Hello,

Our institute teaches mobile robotics. We need a small four-wheeled rover that maps rooms with a laser scanner. Students will wire it and measure on it, so its electronics must stay in view and in reach. We want six a year, at about 2,000 euros each without the scanner and the computer, which we supply.

The scanner is 50 x 50 x 70 mm, with four M3 threads on 40 x 40 mm in its base. Its beam leaves 54 mm above the base, sweeps 240 degrees and reaches 4 m; it must still hit our arena's 250 mm high walls at that range. The computer is 85 x 56 mm, with holes on 58 x 49 mm. The scanner misses glass and low things, so other sensing must cover the full circle: hard surfaces out to 4 m, soft ones out to 0.6 m.

The rover runs indoors on dry floors, at 0.8 m/s or more, for two hours on a charge. It climbs 10-degree ramps and 10 mm sills, needs 30 mm of clearance under its body and turns round in an aisle 550 mm wide. It carries 0.5 kg of student equipment on four M3 screws, 60 x 80 mm apart, out of the scanner's sight. One switch must stop every drive.

It has to fit a locker 420 mm long, 380 wide and 280 high, and weigh 5.5 kg at most. A hand pressing down with 100 N on the top or over a wheel must break nothing, and fingers must be kept off the tyres from above. Our chargers end in a three-pole XLR plug. We want to change the battery with hand tools, without disturbing the electronics.

We take it that you have a small machine builder's usual shop, with machining, welding, sheet metal and printing, and outside suppliers for castings, mouldings, extrusions, gears, plating and circuit boards.

Kind regards

**Design reasoning**

**What the floor asks of the wheels**

I size the drive for 6.0 kg: the 5.5 kg limit plus 0.5 kg of equipment. On a 10-degree ramp, gaining 1 m/s², that takes 6.0 × 9.81 × sin 10° + 6.0 = 16 N. On 120 mm tyres it is 0.24 N m at each of four wheels.

The aisle decides the steering. With a 164 mm wheelbase and 35 degrees of lock, car-type steering sweeps a circle of about 900 mm. Two driven wheels and a castor would turn in the aisle, but a 40 mm castor needs a push of 1.7 times its load to climb a 10 mm sill. So all four wheels are driven and fixed, and the rover turns by running its sides at different speeds.

The price is scrub. In a spin, the friction on each tyre points through the rover's middle, so 82/147 of it acts along the wheel. With the equipment at the back, a rear wheel carries about 16 N and needs 16 × 0.56 × 0.06 = 0.54 N m at a friction of 1. To climb the sill without help from the others, it needs 16 × 0.033 = 0.53 N m.

**Four gearmotors in a closed box**

Each wheel has a bought 12 V gearmotor of 37 mm diameter, 70:1, rated 0.58 N m, with 150 rpm unloaded. A 50:1 box would give only 0.41 N m; a 100:1 box would run at 0.66 m/s. The current limit of 3 A allows 1.4 N m for short turns on grippy floors.

The motors sit inside the side walls, opposite each other, with 33 mm between their tails for leads. The gearbox shaft is 7 mm off centre and is mounted lowest. Turned the other way up, the gearbox would reach down to 35 mm above the ground, through the floor sheet at 40.

The wheel overhangs the motor's sintered bush. A steel hub, turned from 12 mm hexagon bar, grips the shaft's flat with two set screws and carries the wheel on its hexagon. An outer bearing would unload the bush, but it needs a carrier and careful alignment at each wheel, so the price aim speaks against it.

**Three levels, because the aisle is narrow**

Front and rear motors leave only 127 mm between them, so on one level the 254 × 168 mm mainboard would have to lie beyond them. Its far corners would then sweep a circle of about 590 mm, too wide for the aisle. So I stack: a box of 320 × 170 × 80 mm, an open electronics level, and a clear deck at 190 mm. The sides stay open, so students see the boards from above and reach them from all round.

The box is 2 mm aluminium 5052: a hood bent twice, two flat end panels and a flat floor, screwed to four sawn and tapped corner blocks. Its sheet weighs about 1.0 kg. The same in steel adds 1.9 kg and breaks the mass limit. Thinner steel would pass, but it needs a coating, and bare aluminium doesn't.

The battery, 12.8 V and 4.5 Ah, lies between the axles on the floor, in a lipped tray under a strap with a foam pad. Four screws let the floor down, with the bumpers under it, and the lead has a loop so it can be unplugged there.

Without bumpers, a hand's 55 N on the deck's rear edge or nose would tip an empty rover over. So a flat 3 mm plate lies under each end of the floor, held by the floor's screws. It reaches 20 mm beyond the box and is as wide as the deck, 282 mm. A load of 100 N on its end, 56 mm outside the box, puts about 104 MPa on it. It is of 6061-T6, which yields at 240.

**A scanner sunk into the deck**

Standing on the deck, the scanner would send its beam out at 244 mm. That is 6 mm below the arena's wall top, and a 0.3 mm difference in height over the wheelbase would lose the wall at 4 m. I hang it on an aluminium shelf 25 mm below the deck, looking out through a window. The beam is then at 213 mm, and the rover may lean 0.5 degrees. The next common spacer, 30 mm, would press the shelf into the controller's sockets.

Equipment and radio stick go behind the scanner, in its blind 120 degrees.

The deck is 5 mm acrylic on ten hexagon posts. Polycarbonate is tougher, but acrylic cuts cleanly by laser. Because it cracks, its M3 screws get 3.6 mm holes, nylon washers and only 0.1 N m.

**Three turning heads for the full circle**

Fixed sonars with 45-degree beams would take eight units, each with an infrared ranger for soft surfaces. Three heads that turn 90 degrees each way, one at the nose and two at the rear corners, face every direction with three pairs. That serves the price aim.

The servo's horn is screwed to the deck's underside, so its case turns with the sensors beside it. A head then hangs 52.5 mm below the deck. Sensors hung under a fixed servo would need over 70 mm, and there are only 65 mm above the box. The mainboard stops 8 mm short of the front head's sweep.

**Power, plugs and leads**

Four motors at 3 A and 3 A for the converters make 15 A, so the fuse is 20 A. A two-pole rocker behind it cuts off the mainboard and all that it feeds. The XLR socket charges through the same fuse. The fuse plugs into the front panel from outside; under the hood's top it would be out of sight, and out of reach until the floor is let down.

One four-layer mainboard carries the motor bridges, the 5 V supplies and the sockets for motors, servos and rangers. On it, the motor plugs have 4.2 mm pitch and the rangers' plugs 3.0 mm, so neither fits the other's socket. Leads to the heads hang in free loops.

**Making six sets**

Six a year pays for no mould or press tool. Sheet parts are laser-cut, some then bent. Holes that bends would move or distort are drilled afterwards. The heads' cradles and brackets are sintered from nylon powder, which needs no supports. The mudguards are printed in PETG, standing on their flanges, so nothing overhangs. Hubs and posts are turned from hexagon bar, so only ends and holes need cutting.

**Order of assembly and service**

The hood takes nuts, spacers and motors first, then corner blocks, panels, the floor with its battery, and the bumpers. Hubs, mudguards and wheels follow, then the mainboard and posts. The deck is built on the bench with scanner and heads and goes on with no lead across the gap. Its twelve leads are plugged in last, from the open ends or at the heads.

**Check against the brief**

- Price: not costed; parts and work have to be added up against the 2,000 euros before release. Stock motors, three heads instead of eight sensor pairs and the lack of tooling serve it.
- Electronics in view and reach: met from the open sides and, for the fuse, at the front panel, except for the encoders inside the box; from above, the scanner's shelf hides the controller's middle. The encoders' signals can be measured on the mainboard.
- Scanner and computer mountings: met, with holes on 40 × 40 and 58 × 49 mm.
- Arena walls: beam at 213 mm; to be tested at 4 m.
- Full circle: every direction is faced, but it is missed for soft things lower than 155 mm, and for some within about 0.3 m of the rover's sides, where the heads' turns leave a gap. To close it, the rear heads must turn 140 degrees each way instead of 90; servos and leads for that have to be worked out. The rangers are rated 6 m and 0.8 m; glass, upholstery and low things are to be tested, since the rangers look out 155 mm above the floor. The infrared beam passes over soft things lower than that; tilted down, it would pass under a sofa's edge. So each head needs a second infrared ranger, tilted down by 14 degrees to meet the floor at 155 / tan 14° = 620 mm; whether it tells a thing at 600 mm from the floor is to be tested. Its place on the head, its lead through the head's turn and its socket on the mainboard have to be worked out.
- Speed: met, 0.94 m/s unloaded and about 0.89 at a steady climb, which takes 0.15 N m a wheel, at 12 V.
- Two hours: 57.6 Wh at an estimated 25 W gives 2.3 h; to be tested.
- Ramp: met, 0.24 N m against 0.58; the bumpers clear its foot by 20 mm. Sill: the torque suffices, 0.53 N m against 1.4 for a short time; grip is to be tested.
- Clearance: met, 34 mm under the screw heads below the bumpers.
- Aisle: met, 470 mm with the heads turning.
- Equipment: met, on four holes 60 × 80 mm apart in the blind sector.
- One switch: missed on ramps. It cuts every drive, and the computer too, but there is no brake, so a rover switched off on a ramp may roll. Relays that brake each motor through a resistor when the power is cut must hold it to a creep; the resistor and the relays' place on the mainboard have to be worked out, and the institute asked whether a creep counts as stopped.
- Locker: met, 371 × 336 × 252 mm with the heads in any position.
- Mass: parts, leads and screws add up to about 5.2 kg; to be weighed.
- 100 N hand: to be tested. On the deck the rear corners are worst: 64 mm beyond the posts, about 19 MPa if an 80 mm strip carries the load. An empty rover tips at about 55 N on the rear edge or the nose, and a bumper catches it at 23 degrees. With its centre of mass put at 100 mm height, its 51 N then act 140 mm from the bumper's edge and outweigh the hand's 100 N at 40 mm; the blow on the bumper and the drop back onto the wheels are to be tested. On a mudguard's outer edge, the hand pulls each of its two screws with about 100 × 72 / 28 / 2 = 130 N. The wheel below then carries about 115 N, which puts about 35 MPa on its bush's ends: the motor's maker must confirm that bush and shaft bear it, or each wheel needs the outer bearing. The scanner and the radio stick stand above the deck; their makers must say what they bear.
- Fingers: met from above; the guards reach 4 mm past the tyres.
- Charger's plug and battery change: met. Whether the chargers suit a 12.8 V lithium iron phosphate pack, and how their plugs are wired, is still to be asked.

The bush is the part I expect to wear first. I estimate 4 MPa at its ends standing and about twice that in a turn; its life is to be tested. On floors with a friction of 1.4, turning takes about 0.76 N m, above the motors' rating, so spins there must be short. Nothing is sealed, which only dry floors allow.

**It still rolls away and misses some soft things**

The model that follows has neither the braking relays nor the heads' second infrared rangers, nor the rear heads' wider turn. All three hold up its release.

design.py (build123d, millimetres) builds the pieces and their assembly, and ends with product, the parts list, where each made piece names the folder of its shop programs. Its other words: bodies: what moves as one, the first standing still; joins: how the copies of a body hold; joints: a tree, each at 0 in the pose drawn; couples: gears, screws, belts and cables; rolls: how it runs on the floor; cables: drawn only; order: each copy with the way it comes from, and how far; show: about six seconds of the product at work; along: threaded on before the wire is fixed; carries: the load of its use; yearly: how many are made in a year; spec: the ratings, loads, sizes and flows of such a product; drives: what moves each axis; tools: tool points with their payload. Part 1 of 3:

FILE: design.py
"""Four-wheel skid-steered lidar rover. +x is forward (the panel end), +y is left."""
import math

from build123d import *


UP = (Align.CENTER, Align.CENTER, Align.MIN)
DOWN = (Align.CENTER, Align.CENTER, Align.MAX)
SIDES = (-1, 1)
M2_CLEAR, M3_CLEAR, M4_CLEAR = 2.4, 3.4, 4.5
M3_CORE, M4_CORE, CLINCH_HOLE = 2.5, 3.3, 4.2
DRILL_POINT, THREAD_CHAMFER = 118, 0.3
PIN_PITCH, PIN, HEADER_BAR = 2.54, 0.64, 2.5
GRIP = 0.02  # a socket's contacts stand this much closer than its plug is thick

# Box
BOX_L, BOX_W, BOX_H, BOX_Z = 320, 170, 80, 40
SHEET, BEND_R = 2, 3
BOX_TOP, FLOOR_TOP = BOX_Z + BOX_H, BOX_Z + SHEET
HOOD_L, HOOD_H, WALL_IN = BOX_L - 2 * SHEET, BOX_H - SHEET, BOX_W / 2 - SHEET
BLOCK_L, BLOCK_W, BLOCK_H = 25, 12, 58  # corner blocks
BLOCK_Y = WALL_IN - BLOCK_W / 2
CORNER_SCREW_Z = (69.5, 89.5)
FLOOR_SCREW_IN, BLOCK_TAP, BLOCK_DRILL = 18, 9, 12  # floor and threads
FLOOR_PLAY = 0.3  # at each end, so that the floor goes in and comes out between the panels
BUMPER, BUMPER_OUT, BUMPER_IN = (36, 282, 3), 20, 30  # as wide as the deck, and clear of the tyres; out from the box's end and in under it
PANEL_PART_Y, PANEL_PART_Z = 50, 60  # rocker to the right of the middle, charge socket to the left
ROCKER_L, ROCKER_W, ROCKER_RIM, ROCKER_CUT, ROCKER_DEPTH = 33, 26, 3.5, (30.2, 22.2), 17
ROCKER_PIVOT, ROCKER_CORNER, ROCKER_BEVEL = 0.5, 2.5, 1.5
ROCKER_WINDOW = (ROCKER_CUT[0] + 0.2, ROCKER_CUT[1])  # a little longer in a panel over 1.5 thick
ROCKER_TILT, ROCKER_TABS, ROCKER_TAB_L = 8, [(0, -5.5), (0, 5.5), (10, -5.5), (10, 5.5)], 9
TAB, RECEPTACLE_L, RECEPTACLE_DEPTH = (0.8, 6.3), 18, 7.5  # push-on tabs, IEC 61210
XLR_FLANGE, XLR_BORE, XLR_DEPTH = (36, 26, 2.5), 24, 20  # XLR panel socket, IEC 61076-2-103
XLR_HOLES, XLR_PIN_R, XLR_CUP = [(-13.5, 8.5), (13.5, -8.5)], 4, 5
XLR_MOUTH, XLR_RING, XLR_ENTRY = 6, (19.3, 15.7), 18  # the plug's 19 mm shell enters the ring between bore and insert
FUSE_Z, FUSE_PITCH, FUSE_BODY, FUSE_EAR, FUSE_TAB, FUSE_WINDOW = 109, 62, (12, 46, 29), 3, (8, 18), (20, 6)  # fuse holder behind the front panel's window
GROMMETS, GROMMET_HOLE, GROMMET_BORE, GROMMET_D = [(-36, 48), (-100, 46)], 25, 19, 31  # cable ways that pass a motor's plug
CLIPS, CLIP_BASE, CLIP_EYE = [(84, -6, 0), (16, 42, 0), (-88, 8, 90)], (20, 20, 2), (15, 10)  # hold the leads clear of the encoders' discs

# Battery, its tray and its strap
BATTERY_L, BATTERY_W, BATTERY_H, BATTERY_PLUG = 110, 70, 32, (42, -15)
TRAY_SHEET, TRAY_BEND_R, TRAY_W, TRAY_LIP, TRAY_PLAY = 1.5, 1.5, 108, 14, 0.75
STRAP_W, STRAP_SCREW = 50, (16, 48)
PAD_FREE, PAD_FITTED = 8, 5.5
BATTERY_Z = FLOOR_TOP + TRAY_SHEET
TRAY_IN, STRAP_IN, STRAP_H = BATTERY_L + 2 * TRAY_PLAY, BATTERY_W + 2 * TRAY_PLAY, BATTERY_H + PAD_FITTED
STRAP_HOLES = [(i * STRAP_SCREW[0], j * STRAP_SCREW[1]) for i in SIDES for j in SIDES]

# Wheels and mudguards
WHEELBASE, TRACK, TYRE_D, TYRE_W = 164, 244, 120, 62
AXLE_Z = TYRE_D / 2
LUGS, LUG_W, LUG_H, LUG_SWEEP, TYRE_WALL = 20, 9, 3.5, 15, 2.5
RIM_LIP_R, RIM_SEAT_R, RIM_HALF, RIM_WEB, RIM_HOLES, RIM_HOLE_R = 30, 28, 27, 3, 7, 17
RIM_SCREW_SEAT, RIM_HEX_FLOOR = 0.5, -2
HUB_AF, HUB_L, HUB_BORE, HUB_BORE_L, HUB_CHAMFER_D = 12, 30, 6, 17, 11.6  # 12 mm wheel hexagon
HUB_PILOT, HUB_PILOT_L, HUB_SET_SCREWS, HUB_LEAD_IN = 5.8, 18, (6, 12), 0.5
GUARD_R, GUARD_T, GUARD_W, GUARD_ARC, GUARD_CORNER = 71, 3, 72, 144, 5
GUARD_FLANGE_R, GUARD_FLANGE_T, GUARD_SCREW_R, GUARD_SCREW_ANGLE = 52, 5, 62, 45  # flange and its screws
GUARD_HOLES = [(i * GUARD_SCREW_R * math.cos(math.radians(GUARD_SCREW_ANGLE)), GUARD_SCREW_R * math.sin(math.radians(GUARD_SCREW_ANGLE))) for i in SIDES]
WHEELS = {"front right": (1, -1), "front left": (1, 1), "rear right": (-1, -1), "rear left": (-1, 1)}

# 37 mm gearmotor with encoder
GEARBOX_D, GEARBOX_L, CAN_D, CAN_L, ENCODER_L, GEAR_RATIO = 36.8, 24, 34, 30, 12.5, 70
SHAFT_OFFSET, SHAFT_D, SHAFT_L, SHAFT_FLAT, FLAT_L = 7, 5.97, 22, 5.4, 12
BOSS_D, BOSS_L, MOTOR_RING, MOTOR_TAP, BUSH_D, BUSH_BORE = 12, 6.5, 31, 4, 9, 6.02
MOTOR_BACK = GEARBOX_L + CAN_L
MOTOR_AMPS, RATED_TORQUE, PEAK_TORQUE = 3, 0.58, 1.4  # rated at a quarter of the stall current, peak at the bridges' limit
MOTOR_HOLES = [(MOTOR_RING / 2 * math.cos(math.radians(a)), SHAFT_OFFSET + MOTOR_RING / 2 * math.sin(math.radians(a))) for a in range(0, 360, 60)]

# Mainboard and what stands on it
BOARD_X0, BOARD_X1, BOARD_W, PCB, BOARD_GAP, BOARD_CABLE_HOLE = -148, 106, 168, 1.6, 10, GROMMET_BORE
BOARD_Z = BOX_TOP + BOARD_GAP
BOARD_TOP = BOARD_Z + PCB
POST_X, POST_Y = (-142, -76, -35, 10, 84), 77
POSTS = [(x, j * POST_Y) for j in SIDES for x in POST_X]
POST_AF, POST_L, POST_TAP, POST_DRILL, POST_CHAMFER_D = 6, 52.5, 8, 11, 5.6
BOARD_POST_HOLE, BOARD_COMPUTER_HOLE = 3.7, 2.7  # the posts' studs may stand 0.3 off their places
TIE_Z, TIE_TURN, TIE_REACH = 155, -120, 6  # the patch cable is tied to the rear right post
SOCKET_H = 8.5
CONTROLLER_AT, CONTROLLER_SIZE = (28, -5), (70, 134)
CONTROLLER_ROWS, CONTROLLER_PINS, CONTROLLER_ROW_Y = 60.96, 32, -7
CONTROLLER_Z = BOARD_TOP + SOCKET_H + HEADER_BAR
CONTROLLER_JACK = (9, -68, 2)
COMPUTER_AT, COMPUTER_SIZE, COMPUTER_GAP = (-88, -32), (85, 56), 15  # Raspberry Pi 3 B, face up, its ports to the open rear
COMPUTER_HOLES = [(x, j * 24.5) for x in (39, -19) for j in SIDES]  # its 58 x 49 pattern
COMPUTER_HEADER, COMPUTER_PINS, COMPUTER_UART = (10, -24.5), 20, 3  # the serial lead takes pins 6, 8 and 10
COMPUTER_MOUTHS, COMPUTER_JACK, COMPUTER_PORTS, PORT_HEIGHTS = -44.5, (17.75, 7), (-19, -1), (4, 12.5)  # Ethernet and two pairs of USB ports
COMPUTER_INLET = (31.9, 29, PCB + 1.5)  # micro-B supply socket
COMPUTER_Z = BOARD_TOP + COMPUTER_GAP
MODULE_PINS, MODULE_SOCKET_H, SERIAL_H = 7, 4.5, 13
IMU_AT, IMU_ROWS, SERIAL_AT, SERIAL_ROWS = (84, -61), 22.86, (-24, -47), 12.7
MODULE_Z = BOARD_TOP + MODULE_SOCKET_H + HEADER_BAR
RJ45, RJ45_DEPTH, RJ45_BOOT = (11.7, 8), 14, 29  # IEC 60603-7 plug
USB, USB_DEPTH = (12, 4.5), 8  # USB type A shell
MINI_B, MICRO_B, USB_B_DEPTH = (6.8, 3), (6.85, 1.8), 5  # USB mini-B and micro-B shells
USB_GRIP, USB_PLUG_L, ANGLED_GRIP, ANGLED_PLUG_L = (15, 7.5), 20, (7, 9), 22
PLUG_BODY, PLUG_NOSE, PLUG_SOCKET_H, PLUG_H, SLEEVE_L = (13.5, 10), (10, 7), 9.5, 17, 18  # 5 V leads: Micro-Fit, 2 x 3 contacts at 3.0 pitch
SENSOR_PLUGS = {"front sonar": (96, -29, 90), "front infrared": (96, -14.5, 90), "lidar": (96, 0, 90),
                "rear right sonar": (-118.5, -68, 0), "rear right infrared": (-133, -68, 0),
                "rear left sonar": (-133, 68, 180), "rear left infrared": (-118.5, 68, 180)}
LOGIC_PLUGS = SENSOR_PLUGS | {"computer": (-92, 12, 180)}  # the computer's supply
MOTOR_BODY, MOTOR_SOCKET_H, MOTOR_PLUG_H, MOTOR_PITCH, MOTOR_CELL = (13.8, 9.6), 12.8, 22.5, 4.2, 3.7  # motor leads: Mini-Fit Jr, 2 x 3, which mates with no 5 V lead
MOTOR_PLUGS = {"front right": (-67, 31, 180), "front left": (-18, 55, -90), "rear right": (-125, 31, 180), "rear left": (-82, 57, -90)}
SERVO_PLUGS, SERVO_PLUG_H = {"front": (92, -41), "rear right": (-143.5, -66), "rear left": (-143.5, 66)}, 14
LAMP_Y, LAMPS = -80.5, [(-27, "green"), (-20, "white"), (-12, "white"), (3, "green"), (17, "blue"), (22, "white"), (27, "blue")]
TEST_PINS, FILM_CAPACITOR, TRIMMER = [(-101, -80.5), (-90, -80.5), (-83, -80.5), (-63, -80.5), (101, -47)], (-49, -79.5), (-11, -46)
POWER_PLUG, POWER_BODY, POWER_SOCKET_H, POWER_PLUG_H, POWER_PITCH, POWER_HOLE = (-36, 16), (15.5, 8.1), 16, 8, 7.2, 4.5  # XT60

# Deck, lidar and radio stick
WASHER_T, HORN_WASHER_T = 0.5, 0.3
DECK_T, DECK_Z = 5, BOARD_TOP + POST_L + WASHER_T
DECK_TOP = DECK_Z + DECK_T
DECK_HALF = [(158, 9), (103, 107), (-62, 141), (-158, 141)]
DECK_CORNER_R, DECK_HOLE = 3, 3.6
PAYLOAD_X, PAYLOAD_PITCH = -100, (60, 80)  # four M3 screws hold a payload in the lidar's blind sector
LIDAR_X, LIDAR_W, LIDAR_BASE_H, LIDAR_H, LIDAR_HEAD_D, LIDAR_PITCH = 42, 50, 38, 70, (41, 36), 40  # Hokuyo URG-04LX: 50 x 50 x 70, M3 on 40 x 40
LIDAR_PORT = (15, 10)  # mini-B socket in its right side
LIDAR_SOCKET, LIDAR_LEAD_Z, LIDAR_TAP = (5, 19, 4), 12, 6  # supply socket and threads
SHELF_T, SHELF_DROP, SHELF_SIZE = SHEET, 25, (74, 70)
SHELF_POSTS = [(i * 31, j * 29) for i in SIDES for j in SIDES]
LIDAR_HOLES = [(i * LIDAR_PITCH / 2, j * LIDAR_PITCH / 2) for i in SIDES for j in SIDES]
LIDAR_Z = DECK_Z - WASHER_T - SHELF_DROP
STICK_X, STICK_SIZE, STICK_NECK = -43, (19, 11, 55), 5
STICK_FLANGE, STICK_BODY, STICK_PITCH = (20, 32, 2.5), (17, 11, 20), 24

# Ranger heads; their origin is on the servo's axis, under its ears, and they look along +x
HEADS = {"front": (149, 0, 0), "rear right": (-148, -132, -140), "rear left": (-148, 132, 140)}  # the rear left one stands opposite the right
SERVO_L, SERVO_W, SERVO_AXIS, SERVO_UP, SERVO_DOWN, SERVO_EAR = 22.8, 12.2, 6.1, 4, 19, 2.5  # case and ears of a 13 g micro servo
SERVO_EARS_L, SERVO_HOLES, SERVO_COLLAR, SERVO_SPLINE, SERVO_LEAD_X = 32.3, (-19.2, 8.6), 0.5, 4.8, 3
HORN_D, HORN_T, HORN_CAP, HORN_TOP, HORN_PITCH = 17, 5, 1, 10, 12
HEAD_Z = DECK_Z - HORN_TOP
CRADLE_X0, CRADLE_X1, CRADLE_W, CRADLE_H, CRADLE_LEDGE = -23, 12, 22, 20, 8
CHEEK_SCREWS, CHEEK_SCREW_Z, INSERT_HOLE, CHEEK_GRIP = (-11, -2.5), -13, 5, 2
BRACKET_T, BRACKET_X0, BRACKET_TOP, RANGER_Z, RANGER_H = 2.5, -16, -2, -20, 45
SONAR_Y, SONAR_X, SONAR_BOARD, SONAR_GAP = -24, 4.5, (20, 43), 1.5
TRANSDUCER_D, TRANSDUCER_L, TRANSDUCER_PITCH, MESH_D, MESH_SEAT = 16, 12, 23, 13.5, 0.8
SONAR_HOLES = [(-7.5, 19), (7.5, -19)]
INFRARED_Y, INFRARED_X, INFRARED_SIZE = 22, 5, (18, 44.5, 11)
INFRARED_HOLES, INFRARED_LENS = [(5.5, -18.5), (5.5, 18.5)], (-4, 6)
RANGER_SOCKET, SMALL_PLUG_L = (5, 10, 4), 3


def facing(origin, z_dir, x_dir=None):
    """The place of a copy whose own z points along z_dir."""
    return Location(Plane(origin=origin, x_dir=x_dir, z_dir=z_dir))


def point_length(d):
    """How far a drill's point reaches past its full diameter."""
    return d / 2 / math.tan(math.radians(DRILL_POINT / 2))


def blind_tapped_hole(d, core, tap, drill):
    """The room of a tapped blind hole that runs down from z = 0."""
    with BuildPart() as room:
        with BuildSketch(Plane.XZ):
            Polygon((0, 0), (0, -drill - point_length(core)), (core / 2, -drill), (core / 2, -tap), (d / 2, -tap), (d / 2, -THREAD_CHAMFER), (d / 2 + THREAD_CHAMFER, 0), align=None)
        revolve()
    return room.part


def turned_hexagon(af, length, end_d):
    """Hexagon bar along z, its corners chamfered at 45 degrees down to end_d."""
    with BuildPart() as bar:
        with BuildSketch():
            RegularPolygon(af / 2, 6, major_radius=False)
        extrude(amount=length)
        with BuildSketch(Plane.XZ):
            run = 0.6 * af - end_d / 2
            Polygon((0, 0), (end_d / 2, 0), (0.6 * af, run), (0.6 * af, length - run), (end_d / 2, length), (0, length), align=None)
        revolve(mode=Mode.INTERSECT)
    return bar.part


# ---------------------------------------------------------------- box

def wall_holes():
    """(x, z, diameter) of each cut hole in a side wall, z above the floor that the rover stands on."""
    holes = [(i * (HOOD_L / 2 - BLOCK_W / 2), z, M3_CLEAR) for i in SIDES for z in CORNER_SCREW_Z]
    for axle in (i * WHEELBASE / 2 for i in SIDES):
        holes.append((axle, AXLE_Z, BOSS_D + 0.3))
        holes += [(axle + x, AXLE_Z + z, M3_CLEAR) for x, z in MOTOR_HOLES]
    return holes


def wall_nut_holes():
    """The same for the mudguards' clinch nuts, whose holes are drilled."""
    return [(i * WHEELBASE / 2 + x, AXLE_Z + z, CLINCH_HOLE) for i in SIDES for x, z in GUARD_HOLES]


def top_holes():
    """(x, y, diameter) of the holes that are cut in the hood's top before bending."""
    return [(x, y, GROMMET_HOLE) for x, y in GROMMETS]


def make_hood():
    """Top and side walls; the origin is the middle of the top face."""
    with BuildPart() as hood:
        with BuildSketch(Plane.YZ) as section:
            Rectangle(BOX_W, HOOD_H, align=(Align.CENTER, Align.MAX))
            fillet(section.vertices().group_by(Axis.Y)[-1], BEND_R + SHEET)
            with Locations((0, -SHEET)):
                RectangleRounded(2 * WALL_IN, 2 * HOOD_H, BEND_R, align=(Align.CENTER, Align.MAX), mode=Mode.SUBTRACT)
        extrude(amount=HOOD_L / 2, both=True)
        with BuildSketch(Plane.XZ):
            for x, z, d in wall_holes() + wall_nut_holes():
                with Locations((x, z - BOX_TOP)):
                    Circle(d / 2)
        extrude(amount=BOX_W, both=True, mode=Mode.SUBTRACT)
        with BuildSketch():
            for x, y, d in top_holes():
                with Locations((x, y)):
                    Circle(d / 2)
            with Locations(*POSTS):
                Circle(M3_CLEAR / 2)
        extrude(amount=-SHEET, mode=Mode.SUBTRACT)
    return hood.part


def panel_outline():
    with BuildSketch() as outline:
        Rectangle(BOX_W, BOX_H, align=(Align.CENTER, Align.MIN))
        fillet(outline.vertices().group_by(Axis.Y)[-1], BEND_R + SHEET)
        fillet(outline.vertices().group_by(Axis.Y)[0], 1)
        with Locations(*[(j * BLOCK_Y, z - BOX_Z) for j in SIDES for z in CORNER_SCREW_Z]):
            Circle(M3_CLEAR / 2, mode=Mode.SUBTRACT)
    return outline.sketch


def make_front_panel():
    with BuildPart() as panel:
        extrude(panel_outline(), amount=SHEET)
        with BuildSketch():
            with Locations((-PANEL_PART_Y, PANEL_PART_Z - BOX_Z)):
                Rectangle(*ROCKER_WINDOW)
            with Locations((PANEL_PART_Y, PANEL_PART_Z - BOX_Z)):
                Circle(XLR_BORE / 2)
                with Locations(*XLR_HOLES):
                    Circle(M3_CLEAR / 2)
            with Locations((0, FUSE_Z - BOX_Z)):
                Rectangle(*FUSE_WINDOW)
                with GridLocations(FUSE_PITCH, 0, 2, 1):
                    Circle(M3_CLEAR / 2)
        extrude(amount=SHEET, mode=Mode.SUBTRACT)
    return panel.part


def make_rear_panel():
    with BuildPart() as panel:  # a plain face
        extrude(panel_outline(), amount=SHEET)
    return panel.part


def make_floor():
    with BuildPart() as floor:
        with BuildSketch():
            RectangleRounded(HOOD_L - 2 * FLOOR_PLAY, BOX_W, 1)
            with GridLocations(HOOD_L - 2 * FLOOR_SCREW_IN, 2 * BLOCK_Y, 2, 2):
                Circle(M3_CLEAR / 2, mode=Mode.SUBTRACT)
            with Locations(*STRAP_HOLES):
                Circle(M3_CLEAR / 2, mode=Mode.SUBTRACT)
        extrude(amount=SHEET)
    return floor.part


def make_bumper():
    """Lies under an end of the floor, with the box's end at x = 0; a tipping rover comes down on its outer edge."""
    with BuildPart() as bumper:
        with BuildSketch() as outline:
            Rectangle(BUMPER_IN, BOX_W, align=(Align.MAX, Align.CENTER))
            with Locations((BUMPER_OUT, 0)):
                Rectangle(*BUMPER[:2], align=(Align.MAX, Align.CENTER))
            fillet(outline.vertices().group_by(Axis.X)[-1], 5)
            with Locations(*[(-SHEET - FLOOR_SCREW_IN, j * BLOCK_Y) for j in SIDES]):
                Circle(M3_CLEAR / 2, mode=Mode.SUBTRACT)
        extrude(amount=-BUMPER[2])
    return bumper.part


def make_corner_block():
    """Ties wall, panel and floor together; the panel lies against x = 0."""
    hole = blind_tapped_hole(3, M3_CORE, BLOCK_TAP, BLOCK_DRILL)
    with BuildPart() as block:
        Box(BLOCK_L, BLOCK_W, BLOCK_H, align=(Align.MAX, Align.CENTER, Align.MIN))
        for z in CORNER_SCREW_Z:
            with Locations(*[facing((-BLOCK_W / 2, j * BLOCK_W / 2, z - FLOOR_TOP), (0, j, 0)) for j in SIDES]):
                CounterSinkHole(1.5, 1.5 + THREAD_CHAMFER, BLOCK_W / 2, counter_sink_angle=90)
            with Locations(facing((0, 0, z - FLOOR_TOP), (1, 0, 0))):
                add(hole, mode=Mode.SUBTRACT)
        with Locations(facing((-FLOOR_SCREW_IN, 0, 0), (0, 0, -1))):
            add(hole, mode=Mode.SUBTRACT)
    return block.part


def make_battery_tray():
    """Its two lips keep the battery from sliding along the box."""
    with BuildPart() as tray:
        with BuildSketch(Plane.XZ) as section:
            Rectangle(TRAY_IN + 2 * TRAY_SHEET, TRAY_LIP, align=(Align.CENTER, Align.MIN))
            fillet(section.vertices().group_by(Axis.Y)[0], TRAY_BEND_R + TRAY_SHEET)
            with Locations((0, TRAY_SHEET)):
                RectangleRounded(TRAY_IN, 2 * TRAY_LIP, TRAY_BEND_R, align=(Align.CENTER, Align.MIN), mode=Mode.SUBTRACT)
        extrude(amount=TRAY_W / 2, both=True)
        with Locations(*STRAP_HOLES):
            Hole(M3_CLEAR / 2)
    return tray.part


def make_battery_strap():
    with BuildPart() as strap:
        with BuildSketch(Plane.YZ):
            with BuildLine():
                leg, foot, top = (STRAP_IN + TRAY_SHEET) / 2, TRAY_SHEET / 2, STRAP_H + TRAY_SHEET / 2
                FilletPolyline((-TRAY_W / 2, foot), (-leg, foot), (-leg, top), (leg, top), (leg, foot), (TRAY_W / 2, foot), radius=TRAY_BEND_R + TRAY_SHEET / 2)
            trace(line_width=TRAY_SHEET)
        extrude(amount=STRAP_W / 2, both=True)
        with Locations(*STRAP_HOLES):
            Hole(CLINCH_HOLE / 2)
    return strap.part


def make_battery_pad():
    with BuildPart() as pad:  # drawn free; the strap squeezes it by 31 %
        with BuildSketch():
            RectangleRounded(STRAP_W, BATTERY_W - 6, 2)
        extrude(amount=PAD_FREE)
    return pad.part


def make_battery():
    with BuildPart() as battery:
        Box(BATTERY_L, BATTERY_W, BATTERY_H, align=UP)
        fillet(battery.edges(), 3)
        with Locations((*BATTERY_PLUG, BATTERY_H)):
            add(make_power_socket())
    return battery.part


def make_fuse_holder():
    """Its ears lie behind the panel, at z = 0; the blade fuse goes in from the front, through the window."""
    with BuildPart() as holder:
        with BuildSketch():
            SlotCenterToCenter(FUSE_PITCH, 10, rotation=90)
            with GridLocations(0, FUSE_PITCH, 1, 2):
                Circle(M3_CLEAR / 2, mode=Mode.SUBTRACT)
        extrude(amount=-FUSE_EAR)
        Box(*FUSE_BODY, align=DOWN)
        with GridLocations(0, 9.3, 1, 2):
            Box(0.65 - GRIP, 5.2, 6.5, align=DOWN, mode=Mode.SUBTRACT)  # ISO 8820-3 type C blades
        with Locations((0, 0, -FUSE_BODY[2])), GridLocations(0, 2 * FUSE_TAB[1], 1, 2):
            Box(TAB[0], TAB[1], FUSE_TAB[0], align=DOWN)  # push-on tabs
    return holder.part


def make_fuse():
    with BuildPart() as fuse:
        Box(5.1, 19.1, 12, align=DOWN)
        fillet(fuse.edges().filter_by(Axis.Z), 1)
        with GridLocations(0, 9.3, 1, 2):
            Box(0.65, 5.2, 6.5, align=UP)
    return fuse.part


def make_rocker_housing():
    with BuildPart() as housing:
        with BuildSketch() as bezel:
            Rectangle(ROCKER_L, ROCKER_W)
            chamfer(bezel.vertices(), ROCKER_CORNER)
        extrude(amount=ROCKER_RIM)
        chamfer(housing.faces().sort_by(Axis.Z)[-1].edges(), ROCKER_BEVEL)
        Box(ROCKER_CUT[0] - 0.3, ROCKER_CUT[1] - 0.3, ROCKER_DEPTH, align=DOWN)
        with BuildSketch(Plane.XZ):  # snap wedges behind the panel
            end = ROCKER_CUT[0] / 2 - 0.2
            Polygon((end, -SHEET), (end, -11), (end + 0.75, -SHEET - 0.4), align=None)
            mirror(about=Plane.YZ)
        extrude(amount=5, both=True)
        with Locations((0, 0, -5)):
            Box(24.6, 17.6, 10, align=UP, mode=Mode.SUBTRACT)
        with Locations((0, 0, ROCKER_PIVOT)):
            Cylinder(0.65, 20, rotation=(90, 0, 0), mode=Mode.SUBTRACT)
        with Locations(*[(x, y, -ROCKER_DEPTH) for x, y in ROCKER_TABS]):
            Box(*TAB, ROCKER_TAB_L, align=DOWN)
    return housing.part


def make_rocker():
    with BuildPart() as rocker:
        with BuildSketch(Plane.XZ):
            Circle(12)
            Polygon((0, 2), (-12, 3.4), (-12, -3), (12, -3), (12, 3.4), align=None, mode=Mode.INTERSECT)
        extrude(amount=8.5, both=True)
        Cylinder(0.6, 19.8, rotation=(90, 0, 0))
    return rocker.part


def make_charge_socket():
    bore = XLR_RING[0]
    with BuildPart() as shell:
        with BuildSketch():
            RectangleRounded(*XLR_FLANGE[:2], 3.5)
        extrude(amount=XLR_FLANGE[2])
        with BuildSketch():
            Circle(XLR_BORE / 2 - 0.5)
            RectangleRounded(16, 8, 1.5, align=(Align.MIN, Align.CENTER))  # lug round the latch
        extrude(amount=XLR_MOUTH)
        Cylinder(XLR_BORE / 2 - 0.2, XLR_DEPTH, align=DOWN)
        with Locations((0, 0, XLR_MOUTH)):
            CounterSinkHole(bore / 2, bore / 2 + 0.5, counter_sink_angle=90)
        Box(14, 4.6, XLR_MOUTH, align=(Align.MIN, Align.CENTER, Align.MIN), mode=Mode.SUBTRACT)
        with BuildSketch(Plane.XZ):  # the latch's thumb tab; its spring and catch are inside
            Polygon((10.2, 0), (11, 0), (11, 6.6), (13.5, 7.2), (13.5, 8), (10.2, 7.2), align=None)
        extrude(amount=1.8, both=True)
        with Locations(*[(x, y, XLR_FLANGE[2]) for x, y in XLR_HOLES]):
            CounterSinkHole(1.6, 3.4, counter_sink_angle=90)
    return shell.part


def make_charge_insert():
    """Its foot is pressed into the shell; its nose stands free, and the plug's shell goes over it."""
    (bore, nose), face = XLR_RING, XLR_MOUTH - 0.5
    with BuildPart() as insert:
        with Locations((0, 0, -XLR_DEPTH)):
            Cylinder((bore + GRIP) / 2, XLR_DEPTH + XLR_MOUTH - XLR_ENTRY, align=UP)
            Cylinder(nose / 2, XLR_DEPTH + face, align=UP)
        chamfer(insert.edges().group_by(Axis.Z)[-1], 0.5)
        with Locations((-nose / 2, 0, face)):
            Box(3, 2.5, XLR_ENTRY - 1, align=DOWN, mode=Mode.SUBTRACT)  # way of the plug's key
        with Locations((0, 0, face)), PolarLocations(XLR_PIN_R, 3, 90, 270):
            Hole(1.25, 14)
        with Locations((0, 0, -XLR_DEPTH)), PolarLocations(XLR_PIN_R, 3, 90, 270):
            Cylinder(1.4, XLR_CUP, align=DOWN)  # solder cups
    return insert.part


def make_grommet():
    with BuildPart() as grommet:
        with Locations((0, 0, 1), (0, 0, -SHEET - 1)):
            Cylinder(GROMMET_D / 2, 2)
        fillet(grommet.edges(), 0.8)
        Cylinder(GROMMET_HOLE / 2, SHEET, align=DOWN)
        Hole(GROMMET_BORE / 2)
    return grommet.part


def make_cable_clip():
    """Sticks to the face at z = 0 and hangs from it; the leads run along x."""
    w, h = CLIP_EYE
    with BuildPart() as clip:
        with BuildSketch(Plane.YZ):
            with Locations((0, -CLIP_BASE[2] - h / 2)):
                RectangleRounded(w + 3, h + 3, 2.5)
                RectangleRounded(w, h, 1, mode=Mode.SUBTRACT)
            with Locations((w / 2, -CLIP_BASE[2] - 2)):
                Rectangle(4, 1, mode=Mode.SUBTRACT)  # the gate that the leads go in by
        extrude(amount=4, both=True)
        Box(*CLIP_BASE, align=DOWN)
    return clip.part


def make_receptacle():
    """Its mouth is at z = 0, and the wire leaves toward +z."""
    with BuildPart() as receptacle:
        with BuildSketch():
            RectangleRounded(4, 8.5, 1.5)
        extrude(amount=RECEPTACLE_L)
        Box(TAB[0] - GRIP, TAB[1], RECEPTACLE_DEPTH, align=UP, mode=Mode.SUBTRACT)
    return receptacle.part


# ---------------------------------------------------------------- drive; the motor's origin is on its shaft, at its face

def make_gearbox():
    with BuildPart() as gearbox:
        with Locations((0, SHAFT_OFFSET)):
            Cylinder(GEARBOX_D / 2, GEARBOX_L, align=DOWN)
        Cylinder(BOSS_D / 2, BOSS_L, align=UP)
        chamfer(gearbox.edges().group_by(Axis.Z)[-1], 0.8)
        with Locations((0, SHAFT_OFFSET, -MOTOR_TAP - 1)):
            Cylinder(GEARBOX_D / 2 - 1, GEARBOX_L - MOTOR_TAP - 3, align=DOWN, mode=Mode.SUBTRACT)  # room of the spur stages
        with Locations((0, 0, BOSS_L)):
            Hole(BUSH_D / 2, BOSS_L + MOTOR_TAP + 1)
        with Locations((0, SHAFT_OFFSET, -GEARBOX_L + 2)):
            Hole(3.5, 2)
        with Locations(*MOTOR_HOLES):
            Hole(1.5, MOTOR_TAP)
    return gearbox.part


def make_output_bush():
    with BuildPart() as bush:  # oiled sintered bronze; it carries the wheel, with 4 MPa at its ends when standing and 7 in a skid turn
        with Locations((0, 0, BOSS_L)):
            Cylinder(BUSH_D / 2, BOSS_L + MOTOR_TAP + 1, align=DOWN)
        Hole(BUSH_BORE / 2)
        chamfer(bush.edges().group_by(Axis.Z)[-1], 0.3)
    return bush.part


def make_output_shaft():
    with BuildPart() as shaft:
        with Locations((0, 0, SHAFT_L)):
            Cylinder(SHAFT_D / 2, SHAFT_L + 10, align=DOWN)
        chamfer(shaft.edges().group_by(Axis.Z)[-1], 0.4)
        with Locations((0, SHAFT_D / 2 - SHAFT_FLAT, SHAFT_L)):
            Box(SHAFT_D, 1, FLAT_L, align=(Align.CENTER, Align.MAX, Align.MAX), mode=Mode.SUBTRACT)
        with Locations((0, 0, -MOTOR_TAP - 1.1)):
            Cylinder(9.5, 5, align=DOWN)  # output gear
    return shaft.part


def make_motor_can():
    with BuildPart() as can:
        with Locations((0, SHAFT_OFFSET, -GEARBOX_L)):
            Cylinder(CAN_D / 2, CAN_L, align=DOWN)
        fillet(can.edges().group_by(Axis.Z)[0], 1)
        with Locations((0, SHAFT_OFFSET, -GEARBOX_L - 2)):
            Cylinder(12, CAN_L - 4, align=DOWN, mode=Mode.SUBTRACT)  # bore of the field magnets
            Hole(1.02)
    return can.part


def make_motor_rotor():
    with BuildPart() as rotor:
        with Locations((0, 0, -10.5)):
            Cylinder(1, MOTOR_BACK + ENCODER_L - 10.5, align=DOWN)
            Cylinder(3, 9, align=DOWN)  # pinion
        with Locations((0, 0, -GEARBOX_L - 2.2)):
            Cylinder(3.5, CAN_L - 4.4, align=DOWN)  # commutator and thrust washers
        with Locations((0, 0, -GEARBOX_L - 5)):
            Cylinder(11.5, 16, align=DOWN)  # armature
        with Locations((0, 0, -MOTOR_BACK - 8)):
            Cylinder(8.5, 3.5, align=DOWN)  # the encoder's magnet disc
    return rotor.part


def make_encoder_board():
    with BuildPart() as board:
        with Locations((0, SHAFT_OFFSET, -MOTOR_BACK - 2)):
            Cylinder(14, PCB, align=DOWN)
            Hole(3)
            with GridLocations(22, 0, 2, 1):
                Box(2, 3, 2, align=UP)  # motor tabs
        with Locations((0, SHAFT_OFFSET, -MOTOR_BACK - 2 - PCB)):
            with PolarLocations(10.5, 2, 225, 180):
                Box(1.6, 4, 7, align=DOWN)  # Hall sensors
            with Locations((0, 12)):
                Box(14, 6, 4, align=DOWN)  # six-way connector
    return board.part


def make_wheel_hub():
    """Slips on the 6 mm shaft at z = 0; two set screws bear on the flat."""
    with BuildPart() as hub:
        add(turned_hexagon(HUB_AF, HUB_L, HUB_CHAMFER_D))
        with BuildSketch(Plane.XZ):
            point = HUB_PILOT_L + point_length(HUB_PILOT - 4)
            Polygon((0, 0), (HUB_BORE / 2 + HUB_LEAD_IN, 0), (HUB_BORE / 2, HUB_LEAD_IN), (HUB_BORE / 2, HUB_BORE_L), (HUB_PILOT / 2, HUB_BORE_L), (HUB_PILOT / 2, HUB_PILOT_L),
                    (2, point), (2, HUB_L - THREAD_CHAMFER), (2 + THREAD_CHAMFER, HUB_L), (0, HUB_L), align=None)
        revolve(mode=Mode.SUBTRACT)
        with Locations(*[facing((0, -HUB_AF / 2, z), (0, -1, 0)) for z in HUB_SET_SCREWS]):
            Hole(1.5, HUB_AF / 2)
    return hub.part


def make_rim():
    """A deep dish, open toward +z, with a 12 mm hexagon socket behind its web."""
    with BuildPart() as rim:
        with BuildSketch(Plane.XZ) as section:
            half, seat, lip = RIM_HALF, RIM_SEAT_R, RIM_LIP_R
            Polygon((0, -8), (10, -8), (11, 0), (24, 0), (26, -half), (lip, -half), (lip, 1.5 - half), (seat, 1.5 - half), (seat, half - 1.5), (lip, half - 1.5), (lip, half),
                    (27, half), (26.5, half - 7), (25, half - 7.5), (23.5, RIM_WEB), (10, RIM_WEB), (8.5, RIM_WEB + 1.5), (0, RIM_WEB + 1.5), align=None)
            fillet(section.vertices().group_by(Axis.Y)[-1], 1)
        revolve()
        with Locations((0, 0, RIM_WEB)), PolarLocations(RIM_HOLE_R, RIM_HOLES):
            Hole(3)
        with Locations((0, 0, RIM_WEB + 1.5)):
            CounterBoreHole(M4_CLEAR / 2, 4.3, RIM_WEB + 1.5 - RIM_SCREW_SEAT)
        with BuildSketch(Plane.XY.offset(RIM_HEX_FLOOR)):
            RegularPolygon(HUB_AF / 2 + 0.05, 6, major_radius=False)
        extrude(amount=-8, mode=Mode.SUBTRACT)
    return rim.part


def tyre_section():
    """The tyre's skin over its lugs, from bead to bead."""
    tread, side, bead = TYRE_D / 2, TYRE_W / 2, RIM_HALF - 1.5
    with BuildSketch(Plane.XZ) as section:
        with BuildLine():
            for j in SIDES:
                Polyline((RIM_SEAT_R, 0), (RIM_SEAT_R, j * bead), (RIM_LIP_R + 0.5, j * bead))
                ThreePointArc((RIM_LIP_R + 0.5, j * bead), (35, j * (side - 1.6)), (41, j * side))
                ThreePointArc((41, j * side), (49, j * (side - 0.6)), (tread - 3.5, j * (side - 2.2)))
                Line((tread - 3.5, j * (side - 2.2)), (tread - 1.2, j * (side - 7)))
            ThreePointArc((tread - 1.2, 7 - side), (tread, 0), (tread - 1.2, side - 7))
        make_face()
    return section.sketch


def cavity_section(inside):
    """The room in the tyre, less a gap of inside."""
    crown, side, bead = TYRE_D / 2 - LUG_H - TYRE_WALL - inside, TYRE_W / 2 - TYRE_WALL - inside, RIM_HALF - 1.5 - TYRE_WALL - inside
    with BuildSketch(Plane.XZ) as section:
        with BuildLine():
            half = [(RIM_SEAT_R, bead), (RIM_LIP_R + 2, bead), (37, side - 1), (44, side), (crown - 4, side - 6), (crown - 1, 15)]
            Polyline(*half, (crown, 0), *[(r, -z) for r, z in reversed(half)], close=True)
        make_face()
    return section.sketch


def make_tyre():
    tread, side, floor = TYRE_D / 2, TYRE_W / 2, TYRE_D / 2 - LUG_H
    lugs = []
    for j in SIDES:  # half a chevron from each shoulder, past the middle
        with BuildPart() as lug:
            with BuildSketch(Plane.YZ.offset(36)):
                Polygon((-LUG_W / 2, j * (side + 4)), (LUG_W / 2, j * (side + 4)), (LUG_W / 2, j * (side - 5)), (LUG_SWEEP + LUG_W / 2 - 2, -j), (LUG_SWEEP - LUG_W / 2, -j),
                        (-LUG_W / 2, j * (side - 5)), align=None)
            extrude(amount=30, dir=(1, 0, 0))
        lugs.append(lug.part)
    with BuildPart() as grooves:
        with BuildSketch(Plane.XZ):
            with BuildLine():
                Polyline((45, -side - 1), (tread + 2, -side - 1), (tread + 2, side + 1), (45, side + 1))
                for j in SIDES:
                    ThreePointArc((45, j * (side + 1)), (floor - 3.5, j * (side - 6)), (floor - 0.7, j * 16))
                ThreePointArc((floor - 0.7, -16), (floor, 0), (floor - 0.7, 16))
            make_face()
        revolve()
        for k, lug in enumerate(lugs):
            with PolarLocations(0, LUGS, k * 180 / LUGS):
                add(lug, mode=Mode.SUBTRACT)
    with BuildPart() as tyre:
        revolve(tyre_section())
        add(grooves.part, mode=Mode.SUBTRACT)
        revolve(cavity_section(0), mode=Mode.SUBTRACT)
    return tyre.part


def make_tyre_insert():
    with BuildPart() as insert:
        revolve(cavity_section(0.05))
    return insert.part


def make_mudguard():
    """An arc about the axle; its flange lies on the wall at z = 0."""
    half = GUARD_ARC / 2
    with BuildPart() as guard:
        with BuildSketch(Plane.XZ.rotated((0, 0, 90 - half))) as section:
            Polygon((GUARD_FLANGE_R, 0), (GUARD_R, 0), (GUARD_R, GUARD_W), (GUARD_R - GUARD_T, GUARD_W), (GUARD_R - GUARD_T, GUARD_FLANGE_T),
                    (GUARD_FLANGE_R, GUARD_FLANGE_T), align=None)
            fillet(section.vertices().group_by(Axis.Y)[-1], 1)
            fillet(section.vertices().sort_by_distance((GUARD_R - GUARD_T, GUARD_FLANGE_T))[0], 2.5)
        revolve(revolution_arc=GUARD_ARC)
        for i in SIDES:  # outer corners cut off
            with BuildSketch(Plane.YZ.rotated((0, 0, 90 + i * half)).offset(GUARD_R - 2 * GUARD_T)):
                with Locations((0, GUARD_W)):
                    RegularPolygon(GUARD_CORNER, 4)
            extrude(amount=3 * GUARD_T, mode=Mode.SUBTRACT)
        with Locations(*GUARD_HOLES):
            Hole(M3_CLEAR / 2 + 0.1)
    return guard.part


# ---------------------------------------------------------------- electronics level

def make_mainboard():
    with BuildPart() as board:
        with BuildSketch():
            with Locations(((BOARD_X0 + BOARD_X1) / 2, 0)):
                Rectangle(BOARD_X1 - BOARD_X0, BOARD_W)
            with Locations(*POSTS):
                Circle(BOARD_POST_HOLE / 2, mode=Mode.SUBTRACT)
            with Locations(*GROMMETS):
                Circle(BOARD_CABLE_HOLE / 2, mode=Mode.SUBTRACT)
            with Locations(COMPUTER_AT), Locations(*COMPUTER_HOLES):
                Circle(BOARD_COMPUTER_HOLE / 2, mode=Mode.SUBTRACT)
            with Locations(POWER_PLUG), GridLocations(POWER_PITCH, 0, 2, 1):
                Circle(POWER_HOLE / 2, mode=Mode.SUBTRACT)
        extrude(amount=PCB)
    return board.part


def pin_socket(rows, pins, height):
    with BuildPart() as socket:
        Box(rows * PIN_PITCH, pins * PIN_PITCH, height, align=UP)
        with Locations((0, 0, height)), GridLocations(PIN_PITCH, PIN_PITCH, rows, pins):
            Box(PIN - GRIP, PIN - GRIP, 4, align=DOWN, mode=Mode.SUBTRACT)
    return socket.part


def pin_header(rows, pins):
    """A header that hangs from z = 0."""
    with BuildPart() as header:
        Box(rows * PIN_PITCH, pins * PIN_PITCH, HEADER_BAR, align=DOWN)
        with GridLocations(PIN_PITCH, PIN_PITCH, rows, pins):
            Box(PIN, PIN, HEADER_BAR + 3.5, align=DOWN)
    return header.part


def make_controller_socket():
    return pin_socket(2, CONTROLLER_PINS, SOCKET_H)


def make_module_socket():
    return pin_socket(1, MODULE_PINS, MODULE_SOCKET_H)


def make_controller_board():
    with BuildPart() as board:
        with BuildSketch():
            RectangleRounded(*CONTROLLER_SIZE, 2)
            with Locations((CONTROLLER_JACK[0], CONTROLLER_JACK[1] + 10)):
                Rectangle(16, 20, mode=Mode.SUBTRACT)
            with Locations((0, 42)), GridLocations(24, 0, 2, 1):
                SlotOverall(18, 1.5, mode=Mode.SUBTRACT)  # the debugger's break-off line
        extrude(amount=PCB)
    return board.part


def make_controller_parts():
    """Headers, chips and buttons of the controller."""
    header = pin_header(2, CONTROLLER_PINS)
    with BuildPart() as parts:
        with Locations((0, CONTROLLER_ROW_Y)), GridLocations(CONTROLLER_ROWS, 0, 2, 1):
            add(header)
        with Locations((0, 0, PCB)):
            for y, pins in ((18, 10), (-19, 16)):
                with Locations((0, y)), GridLocations(46, 0, 2, 1):
                    Box(2 * PIN_PITCH, pins * PIN_PITCH, SOCKET_H, align=UP)
            Box(20, 20, 1.4, align=UP)
            with Locations((0, 54), (8, -34)):
                Box(7, 7, 1.2, align=UP)
            with Locations((0, -60)), GridLocations(56, 0, 2, 1):
                Box(6, 6, 3, align=UP)
                Cylinder(2, 5, align=UP)
    return parts.part


def make_controller_jack():
    with BuildPart() as jack:  # its mouth is at the origin and faces +z
        Box(16, 11.5, 20, align=DOWN)
        Box(*RJ45, RJ45_DEPTH, align=DOWN, mode=Mode.SUBTRACT)
    return jack.part


def make_computer_board():
    with BuildPart() as board:
        with BuildSketch():
            RectangleRounded(*COMPUTER_SIZE, 3)
            with Locations(*COMPUTER_HOLES):
                Circle(BOARD_COMPUTER_HOLE / 2, mode=Mode.SUBTRACT)
        extrude(amount=PCB)
    return board.part


def make_computer_ports():
    """The sockets' metal shells."""
    from_mouth = (Align.MIN, Align.CENTER, Align.MIN)
    with BuildPart() as ports:
        with Locations((COMPUTER_MOUTHS, COMPUTER_JACK[0], PCB)):
            Box(21, 16, 13.5, align=from_mouth)
        with Locations(computer_mouth(*COMPUTER_JACK)):
            Box(*RJ45, RJ45_DEPTH, align=DOWN, mode=Mode.SUBTRACT)
        with Locations(*[(COMPUTER_MOUTHS, y, PCB) for y in COMPUTER_PORTS]):
            Box(17.5, 14, 16, align=from_mouth)
        with Locations(*[computer_mouth(y, z) for y in COMPUTER_PORTS for z in PORT_HEIGHTS]):
            Box(*USB, USB_DEPTH, align=DOWN, mode=Mode.SUBTRACT)
        with Locations(facing(COMPUTER_INLET, (0, 1, 0), (-1, 0, 0))):
            Box(8, 3, 6, align=DOWN)
            Box(*MICRO_B, USB_B_DEPTH, align=DOWN, mode=Mode.SUBTRACT)
        with Locations((10.5, COMPUTER_SIZE[1] / 2 - 5, PCB)):
            Box(15, 11.5, 6, align=UP)  # video socket
    return ports.part


def computer_mouth(y, z):
    """The mouth of a port in the computer's rear end, z above its board."""
    return facing((COMPUTER_MOUTHS, y, PCB + z), (-1, 0, 0), (0, -1, 0))


def make_computer_parts():
    """The processor's heat sink, the 40-pin header, and the sound and ribbon sockets."""
    with BuildPart() as parts:
        with Locations((15.5, -3, PCB)):
            Box(14, 14, 3, align=UP)
            with GridLocations(0, 3.25, 1, 5):
                Box(14, 1, 8, align=UP)
        with Locations((*COMPUTER_HEADER, PCB)):
            Box(COMPUTER_PINS * PIN_PITCH, 2 * PIN_PITCH, HEADER_BAR, align=UP)
            with GridLocations(PIN_PITCH, PIN_PITCH, COMPUTER_PINS, 2):
                Box(PIN, PIN, HEADER_BAR + 6, align=UP)
        with Locations((-11, 22, PCB)):
            Box(7, 12, 6, align=UP)
        with Locations((38.5, 0, PCB), (-2.5, 16.5, PCB)):
            Box(3, 22, 5.5, align=UP)
    return parts.part


def plug_in_module(rows):
    """A small board on two rows of pins that lie rows apart."""
    header = pin_header(1, MODULE_PINS)
    with BuildPart() as module:
        Box(rows + 5, MODULE_PINS * PIN_PITCH + 3, 1, align=UP)
        with GridLocations(rows, 0, 2, 1):
            add(header)
            with GridLocations(0, PIN_PITCH, 1, MODULE_PINS):
                Cylinder(0.7, 2.2, align=UP)  # solder joints
    return module.part


def make_inertial_module():
    with BuildPart() as module:
        add(plug_in_module(IMU_ROWS))
        with Locations((0, 0, 1), (5, 6, 1)):
            Box(5, 4, 1, align=UP)
    return module.part


def make_serial_module():
    with BuildPart() as module:
        add(plug_in_module(SERIAL_ROWS))
        with GridLocations(6, 12, 2, 2):
            Cylinder(2, 7, align=UP)
        with Locations((0, 0, 7)):
            Box(12, 18, 1, align=UP)
            Box(8, 12, SERIAL_H - 7, align=UP)  # connector
    return module.part


def make_board_socket():
    with BuildPart() as socket:
        Box(*PLUG_BODY, PLUG_SOCKET_H, align=UP)
        with BuildSketch(Plane.XY.offset(PLUG_SOCKET_H)):
            add(keyed_nose(GRIP))
        extrude(amount=-7, mode=Mode.SUBTRACT)
    return socket.part


def keyed_nose(less):
    with BuildSketch() as nose:
        Rectangle(PLUG_NOSE[0] - less, PLUG_NOSE[1] - less)
        chamfer(nose.vertices().group_by(Axis.Y)[0], 1.2)
    return nose.sketch


def make_board_plug():
    with BuildPart() as plug:
        Box(*PLUG_BODY, PLUG_H - PLUG_SOCKET_H, align=UP)
        chamfer(plug.edges().group_by(Axis.Z)[-1], 0.5)
        extrude(keyed_nose(0), amount=-6.5)
    return plug.part


def motor_contacts(less):
    """Six separate cells, three of them with cut corners: a plug fits one way only, and no other plug passes the webs."""
    with BuildSketch() as cells:
        with GridLocations(MOTOR_PITCH, MOTOR_PITCH, 3, 2):
            Rectangle(MOTOR_CELL - less, MOTOR_CELL - less)
        keyed = [cells.faces().sort_by_distance((i * MOTOR_PITCH, j * MOTOR_PITCH / 2))[0] for i, j in ((0, 1), (1, 1), (-1, -1))]
        chamfer([corner for cell in keyed for corner in cell.vertices().group_by(Axis.Y)[-1]], 0.9)
    return cells.sketch


def make_motor_socket():
    with BuildPart() as socket:
        Box(*MOTOR_BODY, MOTOR_SOCKET_H, align=UP)
        with BuildSketch(Plane.XY.offset(MOTOR_SOCKET_H)):
            add(motor_contacts(GRIP))
        extrude(amount=-10, mode=Mode.SUBTRACT)
    return socket.part


def make_motor_plug():
    with BuildPart() as plug:
        Box(*MOTOR_BODY, MOTOR_PLUG_H - MOTOR_SOCKET_H, align=UP)
        chamfer(plug.edges().group_by(Axis.Z)[-1], 0.5)
        with Locations((0, -MOTOR_BODY[1] / 2, 1)):
            Box(4, 4, 7, align=UP)  # thumb latch
        extrude(motor_contacts(0), amount=9.5, dir=(0, 0, -1))
    return plug.part


def make_plug_sleeve():
    with BuildPart() as sleeve:  # shrink tube that gathers the wires
        Cone(2.8, 2, SLEEVE_L, align=UP)
    return sleeve.part


def make_servo_header():
    with BuildPart() as header:
        Box(PIN_PITCH, 3 * PIN_PITCH, HEADER_BAR, align=UP)
        with GridLocations(0, PIN_PITCH, 1, 3):
            Box(PIN, PIN, HEADER_BAR + 6, align=UP)
    return header.part


def make_three_pin_plug():
    with BuildPart() as plug:
        Box(PIN_PITCH, 3 * PIN_PITCH, SERVO_PLUG_H, align=UP)
        chamfer(plug.edges().filter_by(Axis.Z).group_by(Axis.X)[0], 0.5)
        with GridLocations(0, PIN_PITCH, 1, 3):
            Box(PIN - GRIP, PIN - GRIP, 6.5, align=UP, mode=Mode.SUBTRACT)
    return plug.part


def power_outline(inset):
    with BuildSketch() as outline:
        Rectangle(POWER_BODY[0] - 2 * inset, POWER_BODY[1] - 2 * inset)
        chamfer(outline.vertices().group_by(Axis.X)[0], 2.5)
    return outline.sketch


def make_power_socket():
    with BuildPart() as socket:
        extrude(power_outline(0), amount=POWER_SOCKET_H)
        with BuildSketch(Plane.XY.offset(POWER_SOCKET_H)):
            add(power_outline(0.7 + GRIP / 2))
        extrude(amount=-8, mode=Mode.SUBTRACT)
    return socket.part


def make_power_plug():
    with BuildPart() as plug:
        extrude(power_outline(0), amount=POWER_PLUG_H)
        extrude(power_outline(0.7), amount=-7.5)
    return plug.part


def make_ethernet_plug():
    with BuildPart() as plug:  # the jack's mouth is at z = 0
        Box(RJ45[0], RJ45[1] + GRIP, RJ45_DEPTH - 0.5, align=DOWN)
        Box(14, 11, 14, align=UP)
        fillet(plug.edges().filter_by(Axis.Z).group_by(Axis.Z)[-1], 1.5)
        with BuildSketch(Plane.XY.offset(14)):
            RectangleRounded(14, 11, 1.5)
        with BuildSketch(Plane.XY.offset(RJ45_BOOT)):
            RectangleRounded(7, 7, 3)
        loft()
        with Locations((0, 4.5, 6.5)):
            Sphere(5)  # hood over the latch
        with Locations(*[(i * (7.4 - 0.23 * (z - 14)), 0, z) for i in SIDES for z in (17, 20, 23, 26)]):
            Box(4, 12, 1, mode=Mode.SUBTRACT)  # slots that let the boot bend
    return plug.part


def make_usb_plug():
    with BuildPart() as plug:  # type A; the socket's mouth is at z = 0
        Box(*USB_GRIP, USB_PLUG_L - 4, align=UP)
        fillet(plug.edges(), 1.5)
        Cylinder(2.8, USB_PLUG_L, align=UP)
        Box(USB[0], USB[1] + GRIP, USB_DEPTH - 0.5, align=DOWN)
    return plug.part


def angled_plug(shell):
    """A type B plug whose cable leaves toward +x."""
    with BuildPart() as plug:
        with Locations((-shell[0] / 2 - 2, 0)):
            Box(ANGLED_PLUG_L + shell[0] / 2 + 2, *ANGLED_GRIP, align=(Align.MIN, Align.CENTER, Align.MIN))
        fillet(plug.edges(), 1.5)
        Box(shell[0], shell[1] + GRIP, USB_B_DEPTH - 0.5, align=DOWN)
    return plug.part


def make_mini_plug():
    return angled_plug(MINI_B)


def make_micro_plug():
    return angled_plug(MICRO_B)


# ---------------------------------------------------------------- deck

def make_deck_post():
    hole = blind_tapped_hole(3, M3_CORE, POST_TAP, POST_DRILL)
    with BuildPart() as post:
        add(turned_hexagon(POST_AF, POST_L, POST_CHAMFER_D))
        with Locations((0, 0, POST_L), facing((0, 0, 0), (0, 0, -1))):
            add(hole, mode=Mode.SUBTRACT)
    return post.part


def make_cable_tie():
    """Drawn round a post at the origin and a cable beside it, toward +x."""
    across = POST_AF / math.cos(math.radians(30))
    with BuildPart() as tie:
        with BuildSketch():
            with Locations((TIE_REACH / 2 - 0.5, 0)):
                SlotCenterToCenter(TIE_REACH - 1, across + 2)
                SlotCenterToCenter(TIE_REACH - 1, across, mode=Mode.SUBTRACT)
        extrude(amount=1.25, both=True)
        with Locations((TIE_REACH - 1 + across / 2 + 0.5, 0)):
            Box(3.6, 5, 4.7, align=(Align.MIN, Align.CENTER, Align.CENTER))  # ratchet head
    return tie.part

def deck_holes():
    """(x, y, diameter) of the deck's drilled holes; the screws have room, since acrylic cracks."""
    holes = [(x, y, DECK_HOLE) for x, y in POSTS + [(LIDAR_X + x, y) for x, y in SHELF_POSTS] + [(STICK_X, j * STICK_PITCH / 2) for j in SIDES]]
    holes += [(PAYLOAD_X + i * PAYLOAD_PITCH[0] / 2, j * PAYLOAD_PITCH[1] / 2, DECK_HOLE) for i in SIDES for j in SIDES]
    for x, y, turn in HEADS.values():
        holes.append((x, y, 4.5))  # for the head of the horn's own screw
        holes += [(x - j * HORN_PITCH / 2 * math.sin(math.radians(turn)), y + j * HORN_PITCH / 2 * math.cos(math.radians(turn)), M2_CLEAR) for j in SIDES]
    return holes


def deck_blank():
    with BuildSketch() as blank:
        Polygon(*DECK_HALF, *[(x, -y) for x, y in reversed(DECK_HALF)], align=None)
        fillet(blank.vertices(), DECK_CORNER_R)
        with Locations((LIDAR_X, 0)):
            RectangleRounded(LIDAR_W + 2, LIDAR_W + 2, 3, mode=Mode.SUBTRACT)
        with Locations((STICK_X, 0)):
            RectangleRounded(STICK_BODY[0] + 0.6, STICK_BODY[1] + 0.6, 2, mode=Mode.SUBTRACT)
    return blank.sketch


def make_deck():
    with BuildPart() as deck:
        extrude(deck_blank(), amount=DECK_T)
        for x, y, d in deck_holes():
            with Locations((x, y)):
                Hole(d / 2)
    return deck.part


def make_lidar_shelf():
    with BuildPart() as shelf:  # it also takes the scanner's heat
        with BuildSketch():
            RectangleRounded(*SHELF_SIZE, 3)
            with Locations(*SHELF_POSTS, *LIDAR_HOLES):
                Circle(M3_CLEAR / 2, mode=Mode.SUBTRACT)
        extrude(amount=SHELF_T)
    return shelf.part


def make_lidar_base():
    with BuildPart() as base:
        with BuildSketch():
            RectangleRounded(LIDAR_W, LIDAR_W, 1.5)
        extrude(amount=LIDAR_BASE_H)
        with Locations(*LIDAR_HOLES):
            Cylinder(1.5, LIDAR_TAP, align=UP, mode=Mode.SUBTRACT)
        with Locations((0, 0, LIDAR_BASE_H)):
            Hole(2.02, 12)  # bearing of the mirror's spindle
        with Locations(LIDAR_DATA):
            Box(*MINI_B, USB_B_DEPTH, align=DOWN, mode=Mode.SUBTRACT)
        with Locations(LIDAR_SUPPLY):
            add(small_socket(LIDAR_SOCKET))
    return base.part


def make_lidar_plug():
    return small_plug(LIDAR_SOCKET)


def make_lidar_head():
    low, high, top = LIDAR_HEAD_D[0] / 2, LIDAR_HEAD_D[1] / 2, LIDAR_H - LIDAR_BASE_H
    with BuildPart() as head:
        with BuildSketch():
            RectangleRounded(LIDAR_W, LIDAR_W, 1.5)
        extrude(amount=2)
        chamfer(head.edges().group_by(Axis.Z)[-1], 0.6)
        with BuildSketch(Plane.XZ):
            Polygon((0, 2), (low, 2), (low - 0.8, 15), (low - 1.4, 15.4), (high, top - 1), (high - 1, top), (0, top), align=None)
        revolve()
        with Locations((-low + 1.5, 0, 2)):
            Box(4, 10, 19, align=UP)  # pillar in the blind sector
        Cylinder(high - 2, top - 2, align=UP, mode=Mode.SUBTRACT)
    return head.part


def make_lidar_mirror():
    with BuildPart() as rotor:
        Cylinder(2, 11, align=DOWN)
        with Locations((0, 0, 0.1)):
            Cylinder(12, 28, align=UP)
        Cylinder(2, 1, align=UP)
        split(bisect_by=Plane((0, 0, 16), z_dir=(1, 0, 1)), keep=Keep.BOTTOM)
    return rotor.part


def make_stick_socket():
    with BuildPart() as socket:
        with BuildSketch():
            RectangleRounded(*STICK_FLANGE[:2], 2)
            with GridLocations(0, STICK_PITCH, 1, 2):
                Circle(3.2 / 2, mode=Mode.SUBTRACT)
        extrude(amount=STICK_FLANGE[2])
        with BuildSketch():
            RectangleRounded(*STICK_BODY[:2], 2)
        extrude(amount=-STICK_BODY[2])
        with Locations((0, 0, STICK_FLANGE[2])):
            Box(*USB, USB_DEPTH, align=DOWN, mode=Mode.SUBTRACT)
    return socket.part


def make_stick():
    with BuildPart() as stick:
        Box(*STICK_SIZE, align=UP)
        fillet(stick.edges(), 1)
    return stick.part


def make_stick_plug():
    with BuildPart() as plug:
        Box(USB[0], USB[1] + GRIP, STICK_NECK + USB_DEPTH, align=DOWN)
    return plug.part


# ---------------------------------------------------------------- ranger heads

def make_servo_case():
    middle = SERVO_AXIS - SERVO_L / 2
    with BuildPart() as case:
        with BuildSketch(Plane.XY.offset(-SERVO_DOWN)):
            with Locations((middle, 0)):
                RectangleRounded(SERVO_L, SERVO_W, 0.6)
        extrude(amount=SERVO_DOWN + SERVO_UP)
        with BuildSketch():
            with Locations((middle, 0)):
                RectangleRounded(SERVO_EARS_L, SERVO_W, 1)
            with Locations(*[(x, 0) for x in SERVO_HOLES]):
                Circle(2.1 / 2, mode=Mode.SUBTRACT)
        extrude(amount=SERVO_EAR)
        with Locations((0, 0, SERVO_UP)):
            Cylinder(SERVO_W / 2 - 0.2, SERVO_COLLAR, align=UP)
            with Locations((-7, 0)):
                Cylinder(2.8, SERVO_COLLAR, align=UP)
        with Locations((0, 0, SERVO_UP + SERVO_COLLAR)):
            Hole(SERVO_SPLINE / 2 + 0.03, 8)
    return case.part


def make_servo_output():
    with BuildPart() as output:
        with Locations((0, 0, HORN_TOP - HORN_CAP)):
            Cylinder(SERVO_SPLINE / 2, HORN_TOP - HORN_CAP - SERVO_UP - SERVO_COLLAR + 7.9, align=DOWN)
            Hole(1, 6)
    return output.part


def make_servo_horn():
    with BuildPart() as horn:
        with Locations((0, 0, HORN_TOP)):
            Cylinder(HORN_D / 2, HORN_T, align=DOWN)
            Hole(M2_CLEAR / 2)
            with GridLocations(0, HORN_PITCH, 1, 2):
                Hole(1)
        with Locations((0, 0, HORN_TOP - HORN_CAP)):
            Hole((SERVO_SPLINE - GRIP) / 2, HORN_T)  # splined socket
    return horn.part
